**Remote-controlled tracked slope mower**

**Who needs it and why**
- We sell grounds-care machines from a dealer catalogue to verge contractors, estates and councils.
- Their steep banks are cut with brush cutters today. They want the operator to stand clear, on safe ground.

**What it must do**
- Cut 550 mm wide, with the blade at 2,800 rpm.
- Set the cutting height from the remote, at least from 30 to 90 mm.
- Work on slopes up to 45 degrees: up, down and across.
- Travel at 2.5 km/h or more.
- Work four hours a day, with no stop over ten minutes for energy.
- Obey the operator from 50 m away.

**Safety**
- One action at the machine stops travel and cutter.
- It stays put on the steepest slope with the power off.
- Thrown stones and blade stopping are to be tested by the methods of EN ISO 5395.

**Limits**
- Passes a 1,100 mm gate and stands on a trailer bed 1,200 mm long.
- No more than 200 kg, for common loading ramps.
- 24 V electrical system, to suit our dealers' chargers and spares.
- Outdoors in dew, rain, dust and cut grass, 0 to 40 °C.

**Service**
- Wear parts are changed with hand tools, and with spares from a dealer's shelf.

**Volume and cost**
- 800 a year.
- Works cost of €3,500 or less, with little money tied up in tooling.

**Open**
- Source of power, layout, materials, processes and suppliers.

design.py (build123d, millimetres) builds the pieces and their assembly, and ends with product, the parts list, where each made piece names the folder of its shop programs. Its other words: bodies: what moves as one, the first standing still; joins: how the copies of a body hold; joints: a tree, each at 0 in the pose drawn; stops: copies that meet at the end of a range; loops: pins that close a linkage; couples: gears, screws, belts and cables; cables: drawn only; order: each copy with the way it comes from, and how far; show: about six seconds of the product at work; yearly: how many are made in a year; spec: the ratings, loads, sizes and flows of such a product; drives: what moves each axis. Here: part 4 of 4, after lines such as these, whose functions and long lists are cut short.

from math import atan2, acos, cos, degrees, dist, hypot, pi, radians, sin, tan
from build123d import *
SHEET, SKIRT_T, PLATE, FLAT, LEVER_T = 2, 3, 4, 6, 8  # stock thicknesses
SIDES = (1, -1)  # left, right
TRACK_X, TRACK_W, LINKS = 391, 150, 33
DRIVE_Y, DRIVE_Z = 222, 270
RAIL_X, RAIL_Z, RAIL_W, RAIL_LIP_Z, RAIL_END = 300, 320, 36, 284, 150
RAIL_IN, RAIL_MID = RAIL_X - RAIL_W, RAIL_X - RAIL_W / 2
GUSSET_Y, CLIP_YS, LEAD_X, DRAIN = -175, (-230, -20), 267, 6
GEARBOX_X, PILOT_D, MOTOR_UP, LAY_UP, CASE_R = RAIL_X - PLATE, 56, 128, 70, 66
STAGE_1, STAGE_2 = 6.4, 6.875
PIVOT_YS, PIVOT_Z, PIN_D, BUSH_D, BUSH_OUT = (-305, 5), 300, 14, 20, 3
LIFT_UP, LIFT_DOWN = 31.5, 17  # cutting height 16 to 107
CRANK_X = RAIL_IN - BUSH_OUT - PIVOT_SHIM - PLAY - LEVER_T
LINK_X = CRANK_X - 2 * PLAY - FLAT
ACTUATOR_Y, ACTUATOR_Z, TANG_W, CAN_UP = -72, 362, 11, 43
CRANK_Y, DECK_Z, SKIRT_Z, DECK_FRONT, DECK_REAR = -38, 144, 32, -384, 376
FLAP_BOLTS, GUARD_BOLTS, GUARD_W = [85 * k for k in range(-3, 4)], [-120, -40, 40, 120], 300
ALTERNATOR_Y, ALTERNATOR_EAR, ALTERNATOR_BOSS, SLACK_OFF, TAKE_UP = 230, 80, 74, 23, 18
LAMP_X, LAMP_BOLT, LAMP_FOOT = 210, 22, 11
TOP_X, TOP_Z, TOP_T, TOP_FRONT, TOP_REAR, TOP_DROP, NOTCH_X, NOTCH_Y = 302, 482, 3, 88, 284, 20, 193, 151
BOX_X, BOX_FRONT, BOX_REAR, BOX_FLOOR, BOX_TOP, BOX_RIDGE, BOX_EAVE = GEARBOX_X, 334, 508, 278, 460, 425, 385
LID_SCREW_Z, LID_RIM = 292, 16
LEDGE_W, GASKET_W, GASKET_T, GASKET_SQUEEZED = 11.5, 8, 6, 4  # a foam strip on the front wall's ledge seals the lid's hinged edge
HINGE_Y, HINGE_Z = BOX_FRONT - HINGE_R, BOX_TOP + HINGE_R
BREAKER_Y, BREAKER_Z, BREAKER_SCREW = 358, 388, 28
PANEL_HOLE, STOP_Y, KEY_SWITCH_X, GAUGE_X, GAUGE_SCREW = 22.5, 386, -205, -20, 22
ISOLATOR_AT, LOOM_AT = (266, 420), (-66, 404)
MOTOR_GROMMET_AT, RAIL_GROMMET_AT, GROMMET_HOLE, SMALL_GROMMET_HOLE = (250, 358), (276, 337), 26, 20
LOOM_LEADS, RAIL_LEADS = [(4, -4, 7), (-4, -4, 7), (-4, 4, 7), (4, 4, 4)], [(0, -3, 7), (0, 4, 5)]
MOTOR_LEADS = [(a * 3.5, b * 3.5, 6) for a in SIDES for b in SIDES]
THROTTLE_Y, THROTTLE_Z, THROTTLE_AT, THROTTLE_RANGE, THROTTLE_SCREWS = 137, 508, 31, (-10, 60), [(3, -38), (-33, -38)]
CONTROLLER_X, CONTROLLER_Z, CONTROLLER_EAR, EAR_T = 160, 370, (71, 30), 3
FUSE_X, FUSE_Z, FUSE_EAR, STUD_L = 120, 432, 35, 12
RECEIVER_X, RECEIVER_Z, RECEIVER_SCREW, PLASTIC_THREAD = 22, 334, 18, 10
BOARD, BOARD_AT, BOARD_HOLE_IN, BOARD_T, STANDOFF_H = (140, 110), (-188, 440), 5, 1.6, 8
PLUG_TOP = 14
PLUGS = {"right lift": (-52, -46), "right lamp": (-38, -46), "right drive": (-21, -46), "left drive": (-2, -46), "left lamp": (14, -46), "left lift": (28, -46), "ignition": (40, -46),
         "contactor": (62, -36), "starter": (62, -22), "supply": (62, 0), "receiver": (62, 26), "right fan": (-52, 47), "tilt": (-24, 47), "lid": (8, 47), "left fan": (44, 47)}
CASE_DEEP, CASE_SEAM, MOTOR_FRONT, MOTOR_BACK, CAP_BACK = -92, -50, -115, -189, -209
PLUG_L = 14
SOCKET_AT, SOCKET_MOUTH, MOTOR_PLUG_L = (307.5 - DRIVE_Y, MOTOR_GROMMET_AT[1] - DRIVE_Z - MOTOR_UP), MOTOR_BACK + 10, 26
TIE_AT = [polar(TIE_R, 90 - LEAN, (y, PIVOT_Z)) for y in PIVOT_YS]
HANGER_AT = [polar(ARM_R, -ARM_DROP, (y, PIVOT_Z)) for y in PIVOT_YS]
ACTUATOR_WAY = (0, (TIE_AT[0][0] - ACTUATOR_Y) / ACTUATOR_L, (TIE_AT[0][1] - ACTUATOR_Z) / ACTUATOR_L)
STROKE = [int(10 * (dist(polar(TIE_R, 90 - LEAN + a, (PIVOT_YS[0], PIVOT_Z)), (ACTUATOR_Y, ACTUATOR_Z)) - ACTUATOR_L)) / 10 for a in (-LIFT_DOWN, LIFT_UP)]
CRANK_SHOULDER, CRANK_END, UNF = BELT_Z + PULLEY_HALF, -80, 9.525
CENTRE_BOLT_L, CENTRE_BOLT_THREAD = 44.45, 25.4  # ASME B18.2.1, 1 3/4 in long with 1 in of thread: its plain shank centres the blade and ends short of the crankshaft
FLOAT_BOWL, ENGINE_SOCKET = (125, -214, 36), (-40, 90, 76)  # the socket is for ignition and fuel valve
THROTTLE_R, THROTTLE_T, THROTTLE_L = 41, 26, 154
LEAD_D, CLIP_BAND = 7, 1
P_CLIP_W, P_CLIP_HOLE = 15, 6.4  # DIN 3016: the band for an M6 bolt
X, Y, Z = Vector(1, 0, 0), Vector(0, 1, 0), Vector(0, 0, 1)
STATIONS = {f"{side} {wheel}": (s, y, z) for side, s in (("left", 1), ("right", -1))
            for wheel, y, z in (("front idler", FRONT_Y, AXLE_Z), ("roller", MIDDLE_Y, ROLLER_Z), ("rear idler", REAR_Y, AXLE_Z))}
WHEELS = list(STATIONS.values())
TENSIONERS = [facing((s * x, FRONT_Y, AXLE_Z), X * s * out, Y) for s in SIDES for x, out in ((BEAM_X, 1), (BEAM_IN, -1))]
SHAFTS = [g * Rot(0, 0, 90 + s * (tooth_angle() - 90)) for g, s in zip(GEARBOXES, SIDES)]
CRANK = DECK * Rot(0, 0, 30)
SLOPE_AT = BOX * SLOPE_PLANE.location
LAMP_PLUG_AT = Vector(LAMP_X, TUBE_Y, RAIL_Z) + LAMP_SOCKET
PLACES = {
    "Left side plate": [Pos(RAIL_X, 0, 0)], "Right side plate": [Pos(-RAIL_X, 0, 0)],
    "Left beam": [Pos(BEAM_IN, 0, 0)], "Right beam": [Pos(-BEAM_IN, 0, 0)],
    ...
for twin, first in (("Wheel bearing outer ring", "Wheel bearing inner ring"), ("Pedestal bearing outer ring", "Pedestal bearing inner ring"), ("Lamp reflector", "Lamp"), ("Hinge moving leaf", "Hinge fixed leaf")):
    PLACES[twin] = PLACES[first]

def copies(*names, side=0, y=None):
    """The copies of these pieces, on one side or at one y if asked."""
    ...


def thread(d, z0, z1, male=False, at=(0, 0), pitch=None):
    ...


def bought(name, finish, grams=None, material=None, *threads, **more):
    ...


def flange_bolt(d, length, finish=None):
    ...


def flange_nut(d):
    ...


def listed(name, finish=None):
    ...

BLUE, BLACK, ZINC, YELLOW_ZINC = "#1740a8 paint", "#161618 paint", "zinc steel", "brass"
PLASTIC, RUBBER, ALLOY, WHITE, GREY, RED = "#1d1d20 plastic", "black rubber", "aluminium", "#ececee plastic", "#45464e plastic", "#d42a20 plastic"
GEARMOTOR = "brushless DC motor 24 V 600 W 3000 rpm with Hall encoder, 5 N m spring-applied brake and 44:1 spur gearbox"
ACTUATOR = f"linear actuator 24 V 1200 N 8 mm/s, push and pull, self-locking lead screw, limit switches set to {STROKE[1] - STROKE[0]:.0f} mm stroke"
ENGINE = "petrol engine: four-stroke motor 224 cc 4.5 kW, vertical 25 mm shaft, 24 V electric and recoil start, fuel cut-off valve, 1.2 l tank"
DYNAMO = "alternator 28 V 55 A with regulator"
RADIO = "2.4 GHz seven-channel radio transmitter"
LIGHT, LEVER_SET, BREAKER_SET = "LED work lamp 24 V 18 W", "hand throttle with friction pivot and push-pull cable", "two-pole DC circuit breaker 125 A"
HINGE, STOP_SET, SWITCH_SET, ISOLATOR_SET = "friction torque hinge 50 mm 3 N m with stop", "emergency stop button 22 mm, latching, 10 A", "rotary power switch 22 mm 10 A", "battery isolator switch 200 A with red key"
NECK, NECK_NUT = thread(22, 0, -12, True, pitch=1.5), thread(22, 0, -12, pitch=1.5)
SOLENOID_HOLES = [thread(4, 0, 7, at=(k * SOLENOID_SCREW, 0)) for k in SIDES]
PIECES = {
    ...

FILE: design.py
    "Blade centre bolt": bought("hexagon bolt 3/8-24 UNF x 1 3/4 in, grade 8, thread lock", ZINC, None, "steel", thread(UNF, CENTRE_BOLT_THREAD - CENTRE_BOLT_L, -CENTRE_BOLT_L, True, pitch=1.058)),
    "Bar plug": bought("rubber tube plug 25", RUBBER, 5, "rubber EPDM"), "Tube plug": bought("ribbed tube plug 40 x 20", PLASTIC, 6, "LDPE"), "Bumper bolt": listed("ISO4017 M8x75", "blackened steel"), "Bumper nut": listed("ISO7040 M8"),
    "Hood bolt": flange_bolt(8, 55), "Hood nut": flange_nut(8),
    "Lamp": bought(LIGHT, BLACK, 260, "aluminium", *[thread(8, 0, LAMP_FOOT, at=(k * LAMP_BOLT, 0)) for k in SIDES]), "Lamp reflector": bought(LIGHT, "chrome", 30, "PC"), "Lamp bolt": flange_bolt(8, 50),
    "Lamp plug": bought(LIGHT, PLASTIC, 5, "PA6"),
    "Post bolt": flange_bolt(6, 12), "Top plate bolt": flange_bolt(6, 12), "Clip bolt": flange_bolt(6, 12),
    "P-clip": bought(f"DIN 3016 lined P-clip {LEAD_D} x {P_CLIP_W}", PLASTIC, 5, "steel"), **dict.fromkeys(("Cable tie", "Rail cable tie"), bought("cable tie 4.8 mm, black", PLASTIC, 1, "PA6", flexible=True)),
    "Throttle housing": bought(LEVER_SET, "#b9bcc2 paint", 230, "aluminium", *[thread(5, 0, 9, at=at) for at in THROTTLE_SCREWS]),
    "Throttle lever": bought(LEVER_SET, "chrome", 90, "steel"), "Throttle knob": bought(LEVER_SET, PLASTIC, 30, "PA6"), "Throttle screw, thread lock": listed("ISO7045 M5x10"),
    **dict.fromkeys(("Clinch nut", "Rail nut", "Post nut", "Shield nut"), listed("CLINCH M6")), **dict.fromkeys(("Hinge nut", "Lid leaf nut"), listed("CLINCH M4")),
    "Standoff": listed(f"STANDOFF M3x{STANDOFF_H}"), "Board screw, thread lock": listed("ISO7045 M3x6"),
    "Motor controller": bought("brushless motor controller 24 V 60 A, Hall input, brake output", ALLOY, 420, "aluminium"),
    "Charge fuse": bought("MIDI fuse 80 A in a covered holder", PLASTIC, 45, "PA6-GF30"), "Board fuse": bought("strip fuse 20 A in a covered holder", PLASTIC, 45, "PA6-GF30"),
    "Tilt switch": bought("two-axis tilt switch 24 V, opens at 60 degrees after 0.5 s, 5 A relay contact", PLASTIC, 60, "PA6-GF30"),
    "Wall stud": listed(f"STUD M4x{STUD_L}"), "Wall nut": listed("ISO10511 M4"),
    "Main contactor": bought("contactor 24 V coil, 200 A, with pre-charge resistor", YELLOW_ZINC, 220, "steel", *SOLENOID_HOLES), "Starter solenoid": bought("starter solenoid 24 V coil, 150 A", YELLOW_ZINC, 220, "steel", *SOLENOID_HOLES),
    "Wall screw, thread lock": listed("ISO7045 M4x8"),
    "Receiver": bought("2.4 GHz seven-channel radio receiver 5 V, sealed", PLASTIC, 20, "ASA", *[thread(4, 0, PLASTIC_THREAD, at=(k * RECEIVER_SCREW, 0)) for k in SIDES]), "Receiver screw": listed("ISO7045 M4x10"),
    "Fan": bought("fan 92 x 25, 24 V 2 W", PLASTIC, 90, "PBT-GF30"), "Fan screw": listed("ISO7045 M4x35"), "Fan nut": listed("ISO10511 M4"),
    "Breaker": bought(BREAKER_SET, WHITE, 200, "PA6", *[thread(4, 0, PLASTIC_THREAD, at=(0, k * BREAKER_SCREW)) for k in SIDES]), "Breaker toggle": bought(BREAKER_SET, "#5b9be6 plastic", 4, "PA6"),
    "Breaker screw": listed("ISO7045 M4x10"),
    "Isolator key": bought(ISOLATOR_SET, RED, 30, "PA6-GF30", NECK), "Isolator body": bought(ISOLATOR_SET, PLASTIC, 90, "PA6-GF30", NECK_NUT),
    **{name: bought(f"blind rubber grommet {hole}, pierced", RUBBER, 4, "rubber EPDM") for name, hole in (("Grommet", GROMMET_HOLE), ("Motor grommet", GROMMET_HOLE), ("Rail grommet", SMALL_GROMMET_HOLE))},
    "Battery": bought("sealed lead-acid traction battery 12 V 12 Ah, M5 terminals", PLASTIC, 3900, "ABS"), "Strap bolt": flange_bolt(6, 12), "Lid screw": flange_bolt(6, 12),
    "Lid gasket": bought(f"self-adhesive closed-cell EPDM foam strip {GASKET_W} x {GASKET_T}", "#343434 rubber", None, "foam"),
    "Hinge fixed leaf": bought(HINGE, PLASTIC, 20, "PA6-GF30"), "Hinge moving leaf": bought(HINGE, PLASTIC, 20, "PA6-GF30"),
    **dict.fromkeys(("Hinge screw", "Lid leaf screw"), listed("ISO10642 M4x12", "blackened steel")),
    "Stop button collar": bought(STOP_SET, "#f0cf1c plastic", 15, "PA6", NECK), "Stop button": bought(STOP_SET, RED, 15, "PA6"), "Stop button contacts": bought(STOP_SET, PLASTIC, 35, "PA6", NECK_NUT),
    "Power switch": bought(SWITCH_SET, PLASTIC, 20, "PA6", NECK), "Power switch contacts": bought(SWITCH_SET, PLASTIC, 30, "PA6", NECK_NUT),
    "Voltage gauge": bought("battery voltage gauge 24 V", GREY, 20, "ASA", *[thread(4, 0, PLASTIC_THREAD, at=(k * GAUGE_SCREW, 0)) for k in SIDES]), "Gauge screw": listed("ISO7045 M4x10"),
    "Transmitter case": bought(RADIO, WHITE, 430, "ASA"), "Transmitter screen": bought(RADIO, "#2b3a52 plastic", 5, "PC"), "Transmitter handle": bought(RADIO, "chrome", 15, "steel"),
    "Transmitter gimbal": bought(RADIO, GREY, 20, "ASA"), "Transmitter stick": bought(RADIO, "chrome", 4, "aluminium"), "Transmitter knob": bought(RADIO, GREY, 2, "ASA"),
    "Transmitter keypad": bought(RADIO, "#7f93a6 plastic", 1, "PC"), "Transmitter toggle": bought(RADIO, "chrome", 4, "steel"),
}


def parts_of(unit, side=0):
    return copies(*[name for name, piece in PIECES.items() if piece.get("bought") == unit], side=side)


def wheel_copies(s, y, *names):
    return copies(*names, side=s, y=y)


HANDS = {"left": 1, "right": -1}
ENGINE_FIXED = [c for c in parts_of(ENGINE) if c != "Crankshaft-1"]
BODIES = {
    "frame": ["Left side plate-1"],
    **{name: wheel_copies(s, y, "Idler", "Roller", "Wheel bearing outer ring", "Wheel circlip") for name, (s, y, _) in STATIONS.items()},
    **{f"{hand} {body}": copies(*names, side=s) for hand, s in HANDS.items() for body, names in (
        ("sprocket", ("Sprocket", "Sprocket key", "Sprocket set screw, thread lock", "Sprocket circlip", "Output shaft", "Pedestal bearing inner ring")), ("layshaft", ("Layshaft",)), ("rotor", ("Motor rotor",)),
        ("actuator", ("Actuator gearbox", "Actuator barrel", "Actuator plug", "Actuator screw")), ("actuator rod", ("Actuator rod",)), ("tie bar", ("Tie bar",)))},
    **{f"{hand} rear crank": copies("Rear crank", side=s) + copies("Shoulder bolt", side=s)[1:] for hand, s in HANDS.items()},
    "lift lever": copies("Cross bar", "Bar plug", "Outer lever", "Front crank", "Lever bolt", "Lever washer", "Lever spacer", "Lever nut") + copies("Shoulder bolt", y=HANGER_AT[0][0]),
    "deck": copies("Deck top", "Left skirt", "Right skirt", "Front rib", "Rear rib", "Side rib", "Deck hanger", "Belt lug", "Front flap", "Rear flap", "Front strip", "Rear strip", "Flap bolt", "Flap nut", "Engine bolt",
                   "Alternator", "Alternator bolt", "Belt tension stud, thread lock", "Belt tension nut", "V-belt", "Belt shield", "Shield bolt", "Shield nut") + ENGINE_FIXED,
    "blade": copies("Crankshaft", "Crank key", "Engine pulley", "Blade hub", "Blade", "Blade washer", "Blade centre bolt", "Blade bolt"),
    "alternator rotor": copies("Alternator rotor", "Alternator key", "Alternator pulley", "Alternator nut"),
    "throttle": copies("Throttle lever", "Throttle knob"),
    "lid": copies("Lid", "Lid rim", "Hinge moving leaf", "Lid leaf screw", "Lid leaf nut", "Voltage gauge", "Gauge screw") + parts_of(STOP_SET) + parts_of(SWITCH_SET),
    "lid screw": ["Lid screw-1"],
}


def joined(how, base, *others):
    return [[other, base, how] for other in others]


def side_joins(hand, s):
    """MIG fillets, but for the laser seams of the 2 mm box and the projection-welded nuts."""
    plate, beam, end = (f"{hand.title()} {name}-1" for name in ("side plate", "beam", "box end"))
    face, rim, cup, foot = copies("Pedestal face", "Pedestal rim", "Bearing cup", "Pedestal foot", side=s)
    return [*joined("weld", plate, beam, end, "Front cross tube-1", "Rear cross tube-1", *copies("Gusset", "Knee", "Stay", "Rail closer", "Rail cap", "Pivot bush", "Actuator lug", side=s)),
            [*copies("Rail closer", "Stay", side=s), "weld"], [*copies("Rail cap", "Rail closer", side=s), "weld"],
            *joined("weld", beam, *copies("Tension lug", "Pedestal nut", side=s)), [end, "Box tray-1", "weld"], [*copies("Knee", side=s), "Rear cross tube-1", "weld"],
            *joined("press", plate, *copies("Rail nut", side=s)), [*copies("Post nut", "Post", side=s), "press"],
            *joined("weld", face, rim, cup, foot), [rim, foot, "weld"],
            *joined("press", *copies("Output shaft", "Pedestal bearing inner ring", "Sprocket key", side=s)), [*copies("Sprocket circlip", "Output shaft", side=s), "snap"]]

JOINS = [
    *[join for hand, s in HANDS.items() for join in side_joins(hand, s)],
    ["Box tray-1", "Rear cross tube-1", "weld"], *joined("press", "Box tray-1", *copies("Clinch nut", "Hinge nut", "Standoff", "Wall stud")),
    *joined("snap", "Box tray-1", *copies("Grommet", "Motor grommet", "Rail grommet")),
    *[join for s, y, _ in WHEELS for join in joined("press", *wheel_copies(s, y, "Idler", "Roller", "Wheel bearing outer ring"))],
    *[[*wheel_copies(s, y, "Wheel circlip", "Idler", "Roller"), "snap"] for s, y, _ in WHEELS],
    *[[clip, pin, "clamp"] for clip, pin in zip(copies("R-clip"), copies("Front pivot pin", "Rear pivot pin"))],
    *joined("weld", "Cross bar-1", *copies("Outer lever", "Front crank")), *joined("weld", "Deck top-1", *copies("Left skirt", "Right skirt", "Front rib", "Rear rib", "Side rib", "Deck hanger", "Belt lug")),
    *joined("weld", "Front rib-1", *copies("Left skirt", "Right skirt", "Side rib")), *joined("weld", "Rear rib-1", *copies("Deck hanger", y=HANGER_AT[1][0])),
    *joined("weld", "Lamp bar-1", *copies("Lamp grille")), *joined("weld", "Lid-1", *copies("Lid rim")), *joined("press", "Bumper-1", *copies("Tube plug")),
    *joined("weld", "Front cross tube-1", *copies("Tube sleeve")), *joined("weld", "Bumper-1", *copies("Bumper sleeve")),  # welded in a chamfer, and dressed flush
    *joined("press", "Cross bar-1", *copies("Bar plug")), *joined("press", "Deck top-1", *copies("Shield nut")), *joined("press", "Lid-1", *copies("Lid leaf nut")),
    *[[screw, angle, "weld"] for screw, angle in zip(copies("Tension screw"), copies("Tension block"))],
    *joined("glue", "Battery strap-1", *copies("Battery pad")), ["Lid gasket-1", "Box tray-1", "glue"],  # self-adhesive
    ["Transmitter case-1", "Lamp bar-1", "rests"],  # set down there while the mower is parked; the operator carries it at work
]


def hinge(name, on, at, axis=(1, 0, 0), moves=None, **more):
    return {"name": name, "type": "hinge", "on": on, "moves": moves or name, "at": list(at), "axis": list(axis), **more}


def pin(a, b, s, x, at):
    return {"between": [a, b], "at": [s * x, *at], "axis": [1, 0, 0]}


LINK_MID = LINK_X + FLAT / 2
JOINTS = [
    *[hinge(f"{hand} {name}", "frame", (s * x, DRIVE_Y, DRIVE_Z + up)) for hand, s in HANDS.items()
      for name, x, up in (("sprocket", TRACK_X, 0), ("layshaft", GEARBOX_X + CASE_SEAM, LAY_UP), ("rotor", GEARBOX_X + MOTOR_FRONT, MOTOR_UP))],
    *[hinge(name, "frame", (s * TRACK_X, y, z)) for name, (s, y, z) in STATIONS.items()],
    hinge("lift lever", "frame", (0, PIVOT_YS[0], PIVOT_Z), range=[-LIFT_DOWN, LIFT_UP]),
    hinge("deck", "lift lever", (0, *HANGER_AT[0]), range=[-LIFT_UP, LIFT_DOWN]),
    *[joint for hand, s in HANDS.items() for joint in (
        hinge(f"{hand} rear crank", "frame", (s * CRANK_X, PIVOT_YS[1], PIVOT_Z), range=[-LIFT_DOWN, LIFT_UP]),
        hinge(f"{hand} tie bar", "lift lever", (s * LINK_MID, *TIE_AT[0]), range=[-LIFT_UP, LIFT_DOWN]),
        hinge(f"{hand} actuator", "frame", (s * RAIL_MID, ACTUATOR_Y, ACTUATOR_Z)),  # has no stops, and nods under 2 degrees as its loop lets it
        {"name": f"{hand} actuator rod", "type": "slide", "on": f"{hand} actuator", "moves": f"{hand} actuator rod", "at": [s * RAIL_MID, *TIE_AT[0]], "axis": list(ACTUATOR_WAY), "range": STROKE})],
    hinge("blade", "deck", (0, CRANK_Y, DECK_Z), (0, 0, -1)), hinge("alternator rotor", "deck", (0, CRANK_Y + ALTERNATOR_Y, DECK_Z), (0, 0, -1)),
    hinge("throttle", "frame", (-TOP_X - THROTTLE_T / 2, THROTTLE_Y, THROTTLE_Z), (-1, 0, 0), range=list(THROTTLE_RANGE), holds_by=["Throttle lever-1", "Throttle housing-1"]),
    {"name": "lid screw", "type": "screw", "on": "frame", "moves": "lid screw", "at": [0, BOX_REAR, LID_SCREW_Z], "axis": [0, 1, 0], "pitch": 1, "range": [0, 4680], "comes_out": True},
    hinge("lid", "frame", (0, HINGE_Y, HINGE_Z), range=[0, 90], after={"lid screw": 4680}, holds_by=["Hinge moving leaf-1", "Hinge fixed leaf-1"]),
]
LOOPS = [loop for hand, s in HANDS.items() for loop in (
    pin(f"{hand} tie bar", f"{hand} rear crank", s, LINK_MID, TIE_AT[1]), pin("deck", f"{hand} rear crank", s, LINK_MID, HANGER_AT[1]), pin(f"{hand} actuator rod", "lift lever", s, RAIL_MID, TIE_AT[0]))]
COUPLES = [
    *[{"follows": name, "drive": f"{name.split()[0]} sprocket", "between": wheel_copies(s, y, "Idler", "Roller") + copies("Sprocket", side=s), "belt": copies("Track", side=s)[0]} for name, (s, y, _) in STATIONS.items()],
    *[{"follows": f"{hand} {follows}", "drive": f"{hand} {drive}", "ratio": -ratio, "between": copies(*pair, side=s), "unit": True} for hand, s in HANDS.items()
      for follows, drive, ratio, pair in (("layshaft", "sprocket", STAGE_2, ("Layshaft", "Output shaft")), ("rotor", "layshaft", STAGE_1, ("Motor rotor", "Layshaft")))],
    {"follows": "alternator rotor", "drive": "blade", "between": ["Alternator pulley-1", "Engine pulley-1"], "belt": "V-belt-1"},
]


def put(names, way, travel):
    return {"put": names, "from": [round(v, 4) for v in way], "travel": travel}


def fit(name, travel, back=False, only=None):
    """Each copy along its own axis, those that face the same way in one step."""
    ways = {}
    for copy, place in zip(copies(name), PLACES[name]):
        if only is None or copy in only:
            ways.setdefault(tuple(round(v, 4) + 0.0 for v in place.z_axis.direction * (-1 if back else 1)), []).append(copy)
    return [put(names, way, travel) for way, names in ways.items()]


def steer(names, *moves):
    """Several straight moves, from its place outward."""
    return {"put": names, "path": [[round(v, 2) for v in move] for move in moves]}


def group(name, steps, *way_in):
    return [{"group": name, "steps": steps}, {"put": [f"@{name}"], "path": way_in[0]} if len(way_in) == 1 else put([f"@{name}"], *way_in)]


def first(*names):
    return {"put": list(names)}


def frame_side(hand, s):
    plate, beam = f"{hand.title()} side plate-1", f"{hand.title()} beam-1"
    channel = group(f"{hand} beam", [first(beam), put(copies("Pedestal nut", side=s), -Z, 80), put(copies("Tension lug", side=s), -Z, 50)], -Z, 60)
    side = group(f"{hand} side", [first(plate), put(copies("Rail nut", side=s), -Z, 50), put(copies("Stay", side=s), -Z, 40), put(copies("Rail closer", side=s), -Z, 40), put(copies("Rail cap", side=s), -Y, 20),
                                  put(copies("Pivot bush", side=s), X * -s, 60), put(copies("Actuator lug", side=s), Z, 30), *channel, put(copies("Gusset", side=s), Z + X * s, 30)], X * s, 80)
    return [*side, put(copies("Knee", side=s), -Z - X * s, 40)]


def wheel_steps(name, s, y):
    out, here = X * s, lambda *names: wheel_copies(s, y, *names)
    rings, (inner, outer) = list(zip(here("Wheel bearing inner ring"), here("Wheel bearing outer ring"))), here("Axle washer")
    steps = [first(*here("Idler", "Roller")), put(list(rings[0]), -out, 30), put(here("Axle", "Axle tube"), -out, 140), put(here("Bearing spacer"), out, 100), put(list(rings[1]), out, 60), put(here("Wheel circlip"), out, 50),
             put(here("Long spacer"), -out, 80), put(here("Short spacer"), out, 50), put([inner], -out, 30), put([outer], out, 30)]
    return group(name, steps, -Z, 140)


def tensioner_steps(k):
    way, (angle, screw, nut, lock) = TENSIONERS[k].x_axis.direction, (f"Tension {name}-{k + 1}" for name in ("block", "screw", "nut", "lock nut"))
    return [*group(f"tensioner {k + 1}", [first(angle), put([screw], way, 15), put([nut], way, 55)], -way, 60), put([lock], way, 40)]


def drive_steps(hand, s):
    out, key_way = X * s, SHAFTS[SIDES.index(s)].x_axis.direction
    face, rim, cup, foot = copies("Pedestal face", "Pedestal rim", "Bearing cup", "Pedestal foot", side=s)
    pedestal = [first(face), put([cup], -out, 30), put([rim], -out, 30), put([foot], -Z, 20)]
    return [steer(parts_of(GEARMOTOR, s), out * -135, Z * 320), put(copies("Gearbox bolt", side=s), out, 30), put(copies("Sprocket key", side=s), key_way, 15),
            put(copies("Sprocket", side=s), out, 110), put(copies("Sprocket circlip", side=s), out, 30), put(copies("Sprocket set screw, thread lock", side=s), key_way, 12),
            put(copies("Pedestal bearing inner ring", "Pedestal bearing outer ring", side=s), out, 25),
            *group(f"{hand} pedestal", pedestal, out, 60), put(copies("Pedestal shim", side=s), out, 60), put(copies("Pedestal bolt", side=s), Z, 25),
            put(copies("Pedestal middle bolt", side=s), -Z, 30), put(copies("Pedestal middle nut", side=s), Z, 16)]


OVER_SKIDS, PAST_CROSS_BAR = ("Flap bolt-1", f"Flap bolt-{len(FLAP_BOLTS)}"), (Y * 45, Z * 200)
DECK_STEPS = [
    first("Deck top-1"), *fit("Shield nut", 12), put(copies("Left skirt", "Right skirt"), -Z, 40), put(copies("Front rib"), -Z, 40), put(copies("Side rib"), -Z, 40), put(copies("Deck hanger", "Belt lug"), Z, 30), put(copies("Rear rib"), Z, 40),
    *[steer([copy], place.z_axis.direction * 25, X * (-30 if place.position.X > 0 else 30), Z * -150) for copy, place in zip(copies("Flap bolt"), PLACES["Flap bolt"]) if copy in OVER_SKIDS],
    *fit("Flap bolt", 25, only=[copy for copy in copies("Flap bolt") if copy not in OVER_SKIDS]), *fit("Front flap", 30), *fit("Rear flap", 30), *fit("Front strip", 25), *fit("Rear strip", 25), *fit("Flap nut", 15),
]
# The bare deck is hung first. The engine is lowered behind the cross bar and slid forward under it, and the alternator is lowered after it; with the frame on trestles, pulleys, belt, shield and blade go on from below
ENGINE_STEPS = [
    steer(parts_of(ENGINE), Z * 48, Y * 30, Z * 40, Y * 45, Z * 320), *fit("Engine bolt", 25),
    put(parts_of(DYNAMO), Z, 400), *fit("Alternator bolt", 25), *fit("Belt tension stud, thread lock", 50), *fit("Belt tension nut", 20),
    put(["Alternator key-1"], X, 12), put(["Crank key-1"], CRANK.x_axis.direction, 15), put(copies("Alternator pulley", "Engine pulley"), -Z, 110), *fit("Alternator nut", 20),
    {"put": ["V-belt-1"], "in_place": "wound"},  # endless: laid over both pulleys with the alternator slid in
    put(["Belt shield-1"], -Z, 120), *fit("Shield bolt", 15),
    put(["Blade hub-1"], -Z, 90), put(["Blade-1"], -Z, 40), *fit("Blade washer", 10), *fit("Blade centre bolt", 60), *fit("Blade bolt", 20),
]
LID_STEPS = [
    first("Lid-1"), *fit("Lid leaf nut", 12), put(["Lid rim-1"], X, 20), put(["Lid rim-2"], -X, 20), put(parts_of(HINGE), Z - Y, 30), *fit("Lid leaf screw", 16),
    put(copies("Stop button collar", "Stop button"), Z, 25), *fit("Stop button contacts", 20, True), *fit("Power switch", 25), *fit("Power switch contacts", 20, True), *fit("Voltage gauge", 15), *fit("Gauge screw", 12),
]
ORDER = [
    first("Rear cross tube-1"), put(["Front cross tube-1"], -Y, 50), *fit("Tube sleeve", 45),
    *group("box", [first("Box tray-1"), *fit("Clinch nut", 12), *fit("Hinge nut", 12), *fit("Standoff", 15, True), *fit("Wall stud", 15, True), put(["Left box end-1"], X, 20), put(["Right box end-1"], -X, 20)], Y, 40),
    *[step for hand, s in HANDS.items() for step in frame_side(hand, s)],
    # electrics
    *fit("Grommet", 15), *fit("Motor grommet", 15), *fit("Rail grommet", 15), *fit("Lid gasket", 15), *fit("Receiver", 30), *fit("Receiver screw", 12), put(parts_of(BREAKER_SET), X, 25), *fit("Breaker screw", 12),
    *fit("Isolator key", 25), *fit("Isolator body", 20, True), *[put(copies("Fan", side=s), X * -s, 20) for s in SIDES], *fit("Fan screw", 40), *fit("Fan nut", 12),
    put(["Control board-1"], Z, 200), *fit("Board screw, thread lock", 12), {"put": copies("Cable tie", "Rail cable tie"), "in_place": "tied"},
    *fit("Motor controller", 20), *fit("Charge fuse", 20), *fit("Board fuse", 20), *fit("Tilt switch", 20), *fit("Wall nut", 12), *fit("Main contactor", 20), *fit("Starter solenoid", 20), *fit("Wall screw, thread lock", 12),
    put(["Battery-1"], Z, 200), put(["Battery-2"], Z, 200), *group("strap", [first("Battery strap-1"), *fit("Battery pad", 20)], Z, 200), *fit("Strap bolt", 15),
    *group("lid", LID_STEPS, Z, 220), *fit("Hinge screw", 16), *fit("Lid screw", 16),
    # wheels
    *[step for name, (s, y, _) in STATIONS.items() for step in wheel_steps(name, s, y)], *fit("Axle bolt", 25),
    *[step for k in range(len(TENSIONERS)) for step in tensioner_steps(k)], *fit("Front axle bolt", 190), *fit("Front axle washer", 40), *fit("Front axle nut", 30),
    # front, while a driver has room behind and below it
    *[put(parts_of(LIGHT, s), Z, 60) for s in SIDES], *fit("Lamp bolt", 55),
    *group("lamp hoods", [first("Lamp bar-1"), put(copies("Lamp grille"), -Y, 20)], Z, 100), *fit("Hood bolt", 60), *fit("Hood nut", 20),
    *group("bumper", [first("Bumper-1"), *fit("Bumper sleeve", 25), *fit("Tube plug", 20)], -Y, 160), *fit("Bumper bolt", 80), *fit("Bumper nut", 20),
    # lift and deck; all pivots are greased, and their lock nuts left just slack
    *fit("P-clip", 15), *fit("Clip bolt", 15), *[put(parts_of(ACTUATOR, s), Z, 60) for s in SIDES], *fit("Actuator washer", 10), *fit("Actuator bolt", 45), *fit("Actuator nut", 20),
    *group("lift lever", [first("Cross bar-1"), *[put(copies(name, side=s), X * s, 80) for name in ("Front crank", "Outer lever") for s in SIDES], *fit("Bar plug", 15)], Z, 160),
    put(copies("Rear crank"), Z, 160), put(copies("Pivot shim"), -Z, 45), *fit("Front pivot pin", 80, True), *fit("Rear pivot pin", 70, True), *fit("Pivot washer", 15),
    *[put([copy], place.y_axis.direction, 35) for copy, place in zip(copies("R-clip"), PLACES["R-clip"])],
    *group("deck", DECK_STEPS, -Z, 400), *[steer(copies("Tie bar", side=s), X * (-15 * s), *PAST_CROSS_BAR) for s in SIDES], *fit("Shoulder bolt", 18),
    put(copies("Lever spacer"), -Y, 30), *[steer([copy], place.z_axis.direction * 10, *PAST_CROSS_BAR) for copy, place in zip(copies("Lever washer"), PLACES["Lever washer"])],
    *fit("Lever bolt", 95), *[steer(copies("Lever nut", side=s), X * (-25 * s), *PAST_CROSS_BAR) for s in SIDES],
    *ENGINE_STEPS, *[step for hand, s in HANDS.items() for step in drive_steps(hand, s)],
    *[{"put": [track], "in_place": "wound"} for track in copies("Track")],  # endless: lifted on from the side with both idlers slid in
    # top
    *[step for s in SIDES for step in group(f"post {s}", [first(*copies("Post", side=s)), put(copies("Post nut", side=s), -Z, 12)], Z, 30)], *fit("Post bolt", 15),
    *group("top plate", [first("Top plate-1"), put(parts_of(LEVER_SET), -X, 20), *fit("Throttle screw, thread lock", 12)], [[0, -6, 0], [0, 0, 100]]), *fit("Top plate bolt", 15),
    put(parts_of(RADIO), Z, 40),
]


# ---------------------------------------------------------------- wiring
def lead(d, finish, *runs):
    """A cable along runs (body, corner, corner, ...), bent round each corner; it hangs free from one run to the next."""
    through = []
    for body, *corners in runs:
        points = [Vector(*p) for p in corners]
        ways = [(b - a).normalized() for a, b in zip(points, points[1:])]
        stops = [(points[0], ways[0])]
        for at, u, v in zip(points[1:], ways, ways[1:]):
            reach = 3.3 * d * tan(radians(u.get_angle(v)) / 2)
            stops += [(at - u * reach, u), (at + v * reach, v)]
        through += [[body, [round(c, 1) for c in at], [round(c, 3) for c in way]] for at, way in [*stops, (points[-1], ways[-1])]]
    return {"d": d, "finish": finish, "through": through}


def from_plug(name, high, *corners):
    x, y = (a + b for a, b in zip(BOARD_AT, PLUGS[name]))
    return "frame", (x, y, BOX_FLOOR + STANDOFF_H + BOARD_T + PLUG_TOP), (x, y, high), *corners


def on_deck(*corners):
    return "deck", *[(x, y + CRANK_Y, z + DECK_Z) for x, y, z in corners]


def on_slope(*corners):
    return "lid", *[tuple((SLOPE_AT * Pos(*p)).position) for p in corners]


def side_wiring(hand, s):
    """Through the motor's grommet its three phases and its signal cable; through the rail's grommet the leads of the actuator and the lamp."""
    at = lambda *corners: [(s * x, y, z) for x, y, z in corners]
    clipped, (motor_x, motor_z), rail_x = RAIL_Z + CLIP_BAND + LEAD_D / 2, MOTOR_GROMMET_AT, RAIL_GROMMET_AT[0]
    (lamp_z, _), (lift_z, lift_d) = [(RAIL_GROMMET_AT[1] + z, d) for _, z, d in RAIL_LEADS]
    plug_x, plug_y = GEARBOX_X + SOCKET_MOUTH + MOTOR_PLUG_L, DRIVE_Y + SOCKET_AT[0]
    duct = {1: lambda y, z: [(-120, y, z + 6), (-70, y, z), (205, y, z)], -1: lambda y, z: []}[s]
    return [*[lead(d, finish, ("frame", *at((CONTROLLER_X + 65, 364 + x, motor_z + z), (motor_x + x, 364 + x, motor_z + z), (motor_x + x, plug_y - x, motor_z + z), (plug_x, plug_y - x, motor_z + z))))
              for (x, z, d), finish in zip(MOTOR_LEADS, (RUBBER, RUBBER, RUBBER, GREY))],
            lead(4, GREY, from_plug(f"{hand} drive", 318, *{1: [(-150, 362, 312), (120, 362, 312), (120, 362, 330)], -1: [(-209, 360, 314), (-209, 360, 330)]}[s])),
            lead(lift_d, RUBBER, from_plug(f"{hand} lift", 326, *duct(386, 323), *at((rail_x, 368, lift_z), (rail_x, 314, lift_z), (186, 314, 334), (186, 138, 326), (253, 120, 332), (256, 70, 344), (282, 30, 405), (282, -77, 405)))),
            lead(LEAD_D, SLEEVE, from_plug(f"{hand} lamp", 330, *duct(379, 314), *at((rail_x, 364, lamp_z), (rail_x, 308.5, lamp_z), (196, 308.5, 326), (196, 150, 324), (262, 132, 324), (262, 70, 324),
                                                                                     (LEAD_X, 50, clipped), (LEAD_X, -270, clipped), (284, -300, 326), (292, -345, 330), LAMP_PLUG_AT + X * 40, LAMP_PLUG_AT + X * PLUG_L)))]


# Rail 24 V: two batteries 12 V 12 Ah in series; isolator 200 A, then breaker 125 A, then the live studs (25 mm2). It carries 66 A at the rated load, and 133 A at the peak for seconds.
#   The alternator (28 V, 55 A, 10 mm2) charges through its own 80 A fuse on the batteries' side of both switches: it is never parted from them, and either switch stops everything.
#   Main contactor 200 A -> two motor controllers, 31 A rated and 60 A peak each (10 mm2) -> to each motor's plug three phase leads (6 mm2) and a seven-core cable for Hall encoder and brake coil (0.7 A).
#   Starter solenoid -> starter motor (10 mm2); the earth lead from the crankcase returns the starter's current and, by a strap, the alternator's.
#   Fuse 20 A -> control board (2.5 mm2): two actuators (4 A each, reversed by relays), lamps (1.5 A), fans, both coils, the gauge, and by one four-core cable the ignition's earth and the fuel valve (0.2 A).
# Rail 5 V, 0.5 A, from the board's converter: its processor, the receiver, and the controllers' speed, reverse and brake inputs.
# The stop button, the power switch and the tilt switch lie in series with the coils of the contactor and of every relay, and with the fuel valve: any one stops tracks, lift and engine, and lets the brakes close.
#   The engine stops two ways: a relay earths its ignition, and the fuel valve shuts, as it also does if that cable breaks or is unplugged.
SLEEVE, LIVE = "#e9e4de plastic", "#c0281e plastic"
LOOM = [(LOOM_AT[0] + x, LOOM_AT[1] + z) for x, z, _ in LOOM_LEADS]
CABLES = [
    lead(9, LIVE, ("frame", (86, 475, 379.5), (69, 475, 379.5))),
    lead(9, LIVE, ("frame", (92, 411, 381), (92, 411, 424), (258, 411, 424), (258, 376, 424))),
    lead(9, LIVE, ("frame", (280, 358, 409), (289, 358, 400))),
    lead(9, LIVE, ("frame", (289, 364, 382), (252, 364, 382), (222, 397, 402), (110, 397, 412), (37, 397, 420), (37, 361, 406))),
    lead(7, LIVE, ("frame", (34, 358, 404), (1, 358, 404))),
    lead(7, LIVE, ("frame", (66, 358, 404), (95, 358, 404))),
    lead(7, LIVE, ("frame", (63, 361, 399), (63, 388, 399), (-40, 386, 390), (-68, 362, 384), (-95, 362, 384))),
    lead(7, RUBBER, ("frame", (66, 408, 379), (108, 376, 385))),
    lead(7, RUBBER, ("frame", (57, 411, 379), (34, 411, 390), (-70, 411, 390), (-110, 376, 388))),
    lead(7, LIVE, ("frame", (249, 354, 428), (FUSE_X + 28, 354, FUSE_Z))),
    lead(4, LIVE, ("frame", (-2, 358, 410), (-2, 358, FUSE_Z), (28 - FUSE_X, 354, FUSE_Z))),
    *[cable for hand, s in HANDS.items() for cable in side_wiring(hand, s)],
    # to the engine: starter, earth, charge, ignition and fuel valve
    lead(7, SLEEVE, ("frame", (-31, 362, 403), (LOOM[0][0], 362, LOOM[0][1]), (LOOM[0][0], 318, LOOM[0][1]), (-24, 282, 384), (-20, 282, 350)), on_deck((-128, 200, 92), (-128, 150, 90), (-128, 72, 90))),
    lead(7, SLEEVE, ("frame", (63, 411, 381), (63, 411, 406), (LOOM[1][0], 414, LOOM[1][1]), (LOOM[1][0], 314, LOOM[1][1]), (-32, 278, 384), (-28, 278, 350)), on_deck((-104, 200, 80), (-92, 150, 66), (-58, 71, 58))),
    lead(7, SLEEVE, ("frame", (FUSE_X - 28, 352, FUSE_Z), (48, 352, FUSE_Z), (48, 424, 434), (-30, 424, 418), (LOOM[2][0], 400, LOOM[2][1]), (LOOM[2][0], 312, LOOM[2][1]), (-24, 274, 392), (-20, 274, 356)),
         on_deck((-75, ALTERNATOR_Y + 22, 122), (-24, ALTERNATOR_Y + 22, 122))),
    lead(4, SLEEVE, from_plug("ignition", 420, (LOOM[3][0], 384, 420), (LOOM[3][0], 350, LOOM[3][1]), (LOOM[3][0], 314, LOOM[3][1]), (-16, 276, 388), (-14, 276, 350)),
         on_deck((-96, 200, 92), (-78, 160, 80), (-40, 126, 76), (-40, ENGINE_SOCKET[1] + PLUG_L, 76))),
    lead(3, RUBBER, on_deck((-32, 88, 76), (0, 101, 70), (62, 92, 70), (112, 40, 56), (125, -150, 20), (125, -203, 20))),
    lead(7, RUBBER, on_deck((24, ALTERNATOR_Y + 22, 122), (78, ALTERNATOR_Y + 22, 122), (78, 190, 60), (56, 73, 58))),
    # from the board
    lead(4, LIVE, from_plug("supply", 410, (-172, 410, FUSE_Z), (-172, 354, FUSE_Z), (-28 - FUSE_X, 354, FUSE_Z))),
    lead(4, RUBBER, from_plug("supply", 398, (63, 434, 398), (63, 414, 380))),
    lead(4, GREY, from_plug("contactor", 417, (-40, 405, 417), (20, 404, 407), (50, 390, 407), (50, 368, 404))),
    lead(4, GREY, from_plug("starter", 425, (-50, 396, 425), (-34, 392, 404), (-15, 388, 402), (-15, 368, 402))),
    lead(4, GREY, from_plug("receiver", 332, (-90, 400, 332), (-70, 370, 332), (RECEIVER_X, 368, RECEIVER_Z), (RECEIVER_X, BOX_FRONT, RECEIVER_Z))),
    lead(3, RUBBER, from_plug("right fan", 322, (-256, 468, 322), (-269, 468, 322))),
    lead(4, GREY, from_plug("tilt", 334, (-250, 424, 346), (-250, 392, 404), (-250, 372, 424), (-250, 354, 424))),
    lead(3, RUBBER, from_plug("left fan", 330, (-110, 499, 330), (245, 499, 330), (256, 468, 330), (269, 468, 330))),
    lead(5, GREY, from_plug("lid", 326, (-236, 420, 340), (-236, 390, 400), (-236, 366, 442), (-212, 366, 442)), ("lid", (-104, 368, 448), (-70, 368, 448), (-44, STOP_Y, 440), (-17, STOP_Y, 440))),
    lead(3, GREY, ("lid", (-14, STOP_Y + 10, 448), (-60, 412, 448), *on_slope((-150, 0, -20), (KEY_SWITCH_X + 15, 0, -20))[1:])),
    *[lead(2, finish, ("lid", (k, STOP_Y + 17, 446), *on_slope((GAUGE_X + k, -24, -14), (GAUGE_X + k, 0, -14), (GAUGE_X + k, 0, 0))[1:])) for k, finish in ((2, LIVE), (-2, RUBBER))],
    # the throttle's push-pull cable
    lead(6, RUBBER, ("frame", (-315, 105, 442), (-315, 105, 410), (-284, 114, 392), (-262, 112, 385)), on_deck((-100, 122, 212), (45, 120, 209), (120, 45, 209), (138, 28, 180))),
]

product = {
    "name": "Remote-controlled tracked slope mower",
    "yearly": 800,
    "pieces": PIECES, "bodies": BODIES, "joins": JOINS, "joints": JOINTS, "loops": LOOPS, "couples": COUPLES, "cables": CABLES, "order": ORDER,
    "stops": [*[{"joint": "throttle", "at": a, "between": ["Throttle lever-1", "Throttle housing-1"]} for a in THROTTLE_RANGE],
              {"joint": "lid", "at": 0, "between": ["Lid-1", "Box tray-1"]}, {"joint": "lid", "at": 90, "between": ["Hinge moving leaf-1", "Hinge fixed leaf-1"]}],
    "drives": [*[{"joint": f"{hand} sprocket", "by": copies("Motor stator", "Motor rotor", side=s), "rated": 79, "peak": 120, "speed": 409, "brake": True} for hand, s in HANDS.items()],
               *[{"joint": f"{hand} actuator rod", "by": copies("Actuator barrel", "Actuator rod", side=s), "rated": 1200, "peak": 1500, "speed": 8} for hand, s in HANDS.items()],
               {"joint": "blade", "by": ["Crankcase-1", "Crankshaft-1"], "rated": 13, "peak": 14, "speed": 16800}],  # the crankshaft's torque: the alternator takes 2 N m of it on the level and 9 at full charge, the blade the rest
    "show": [{"light": True, "seconds": 0.3}, {"move": {"left actuator rod": STROKE[1], "blade": 720}, "seconds": 1.5},
             {"move": {"left sprocket": 360, "right sprocket": 360, "blade": 2160}, "seconds": 1.5, "steady": True},
             {"move": {"left actuator rod": STROKE[0], "blade": 3600}, "seconds": 1.5},
             {"move": {"left sprocket": 720, "right sprocket": 0, "blade": 5040}, "seconds": 1.5, "steady": True}],
    "spec": {"size": [1000, 950, None], "grams": 160000, "volts": 24, "use": "vehicle, outdoor", "rpm": 2800,
             "loads": [*[{"joint": f"{hand} sprocket", "newton_metres": 120} for hand in HANDS], {"joint": "blade", "newton_metres": 14}]},
}
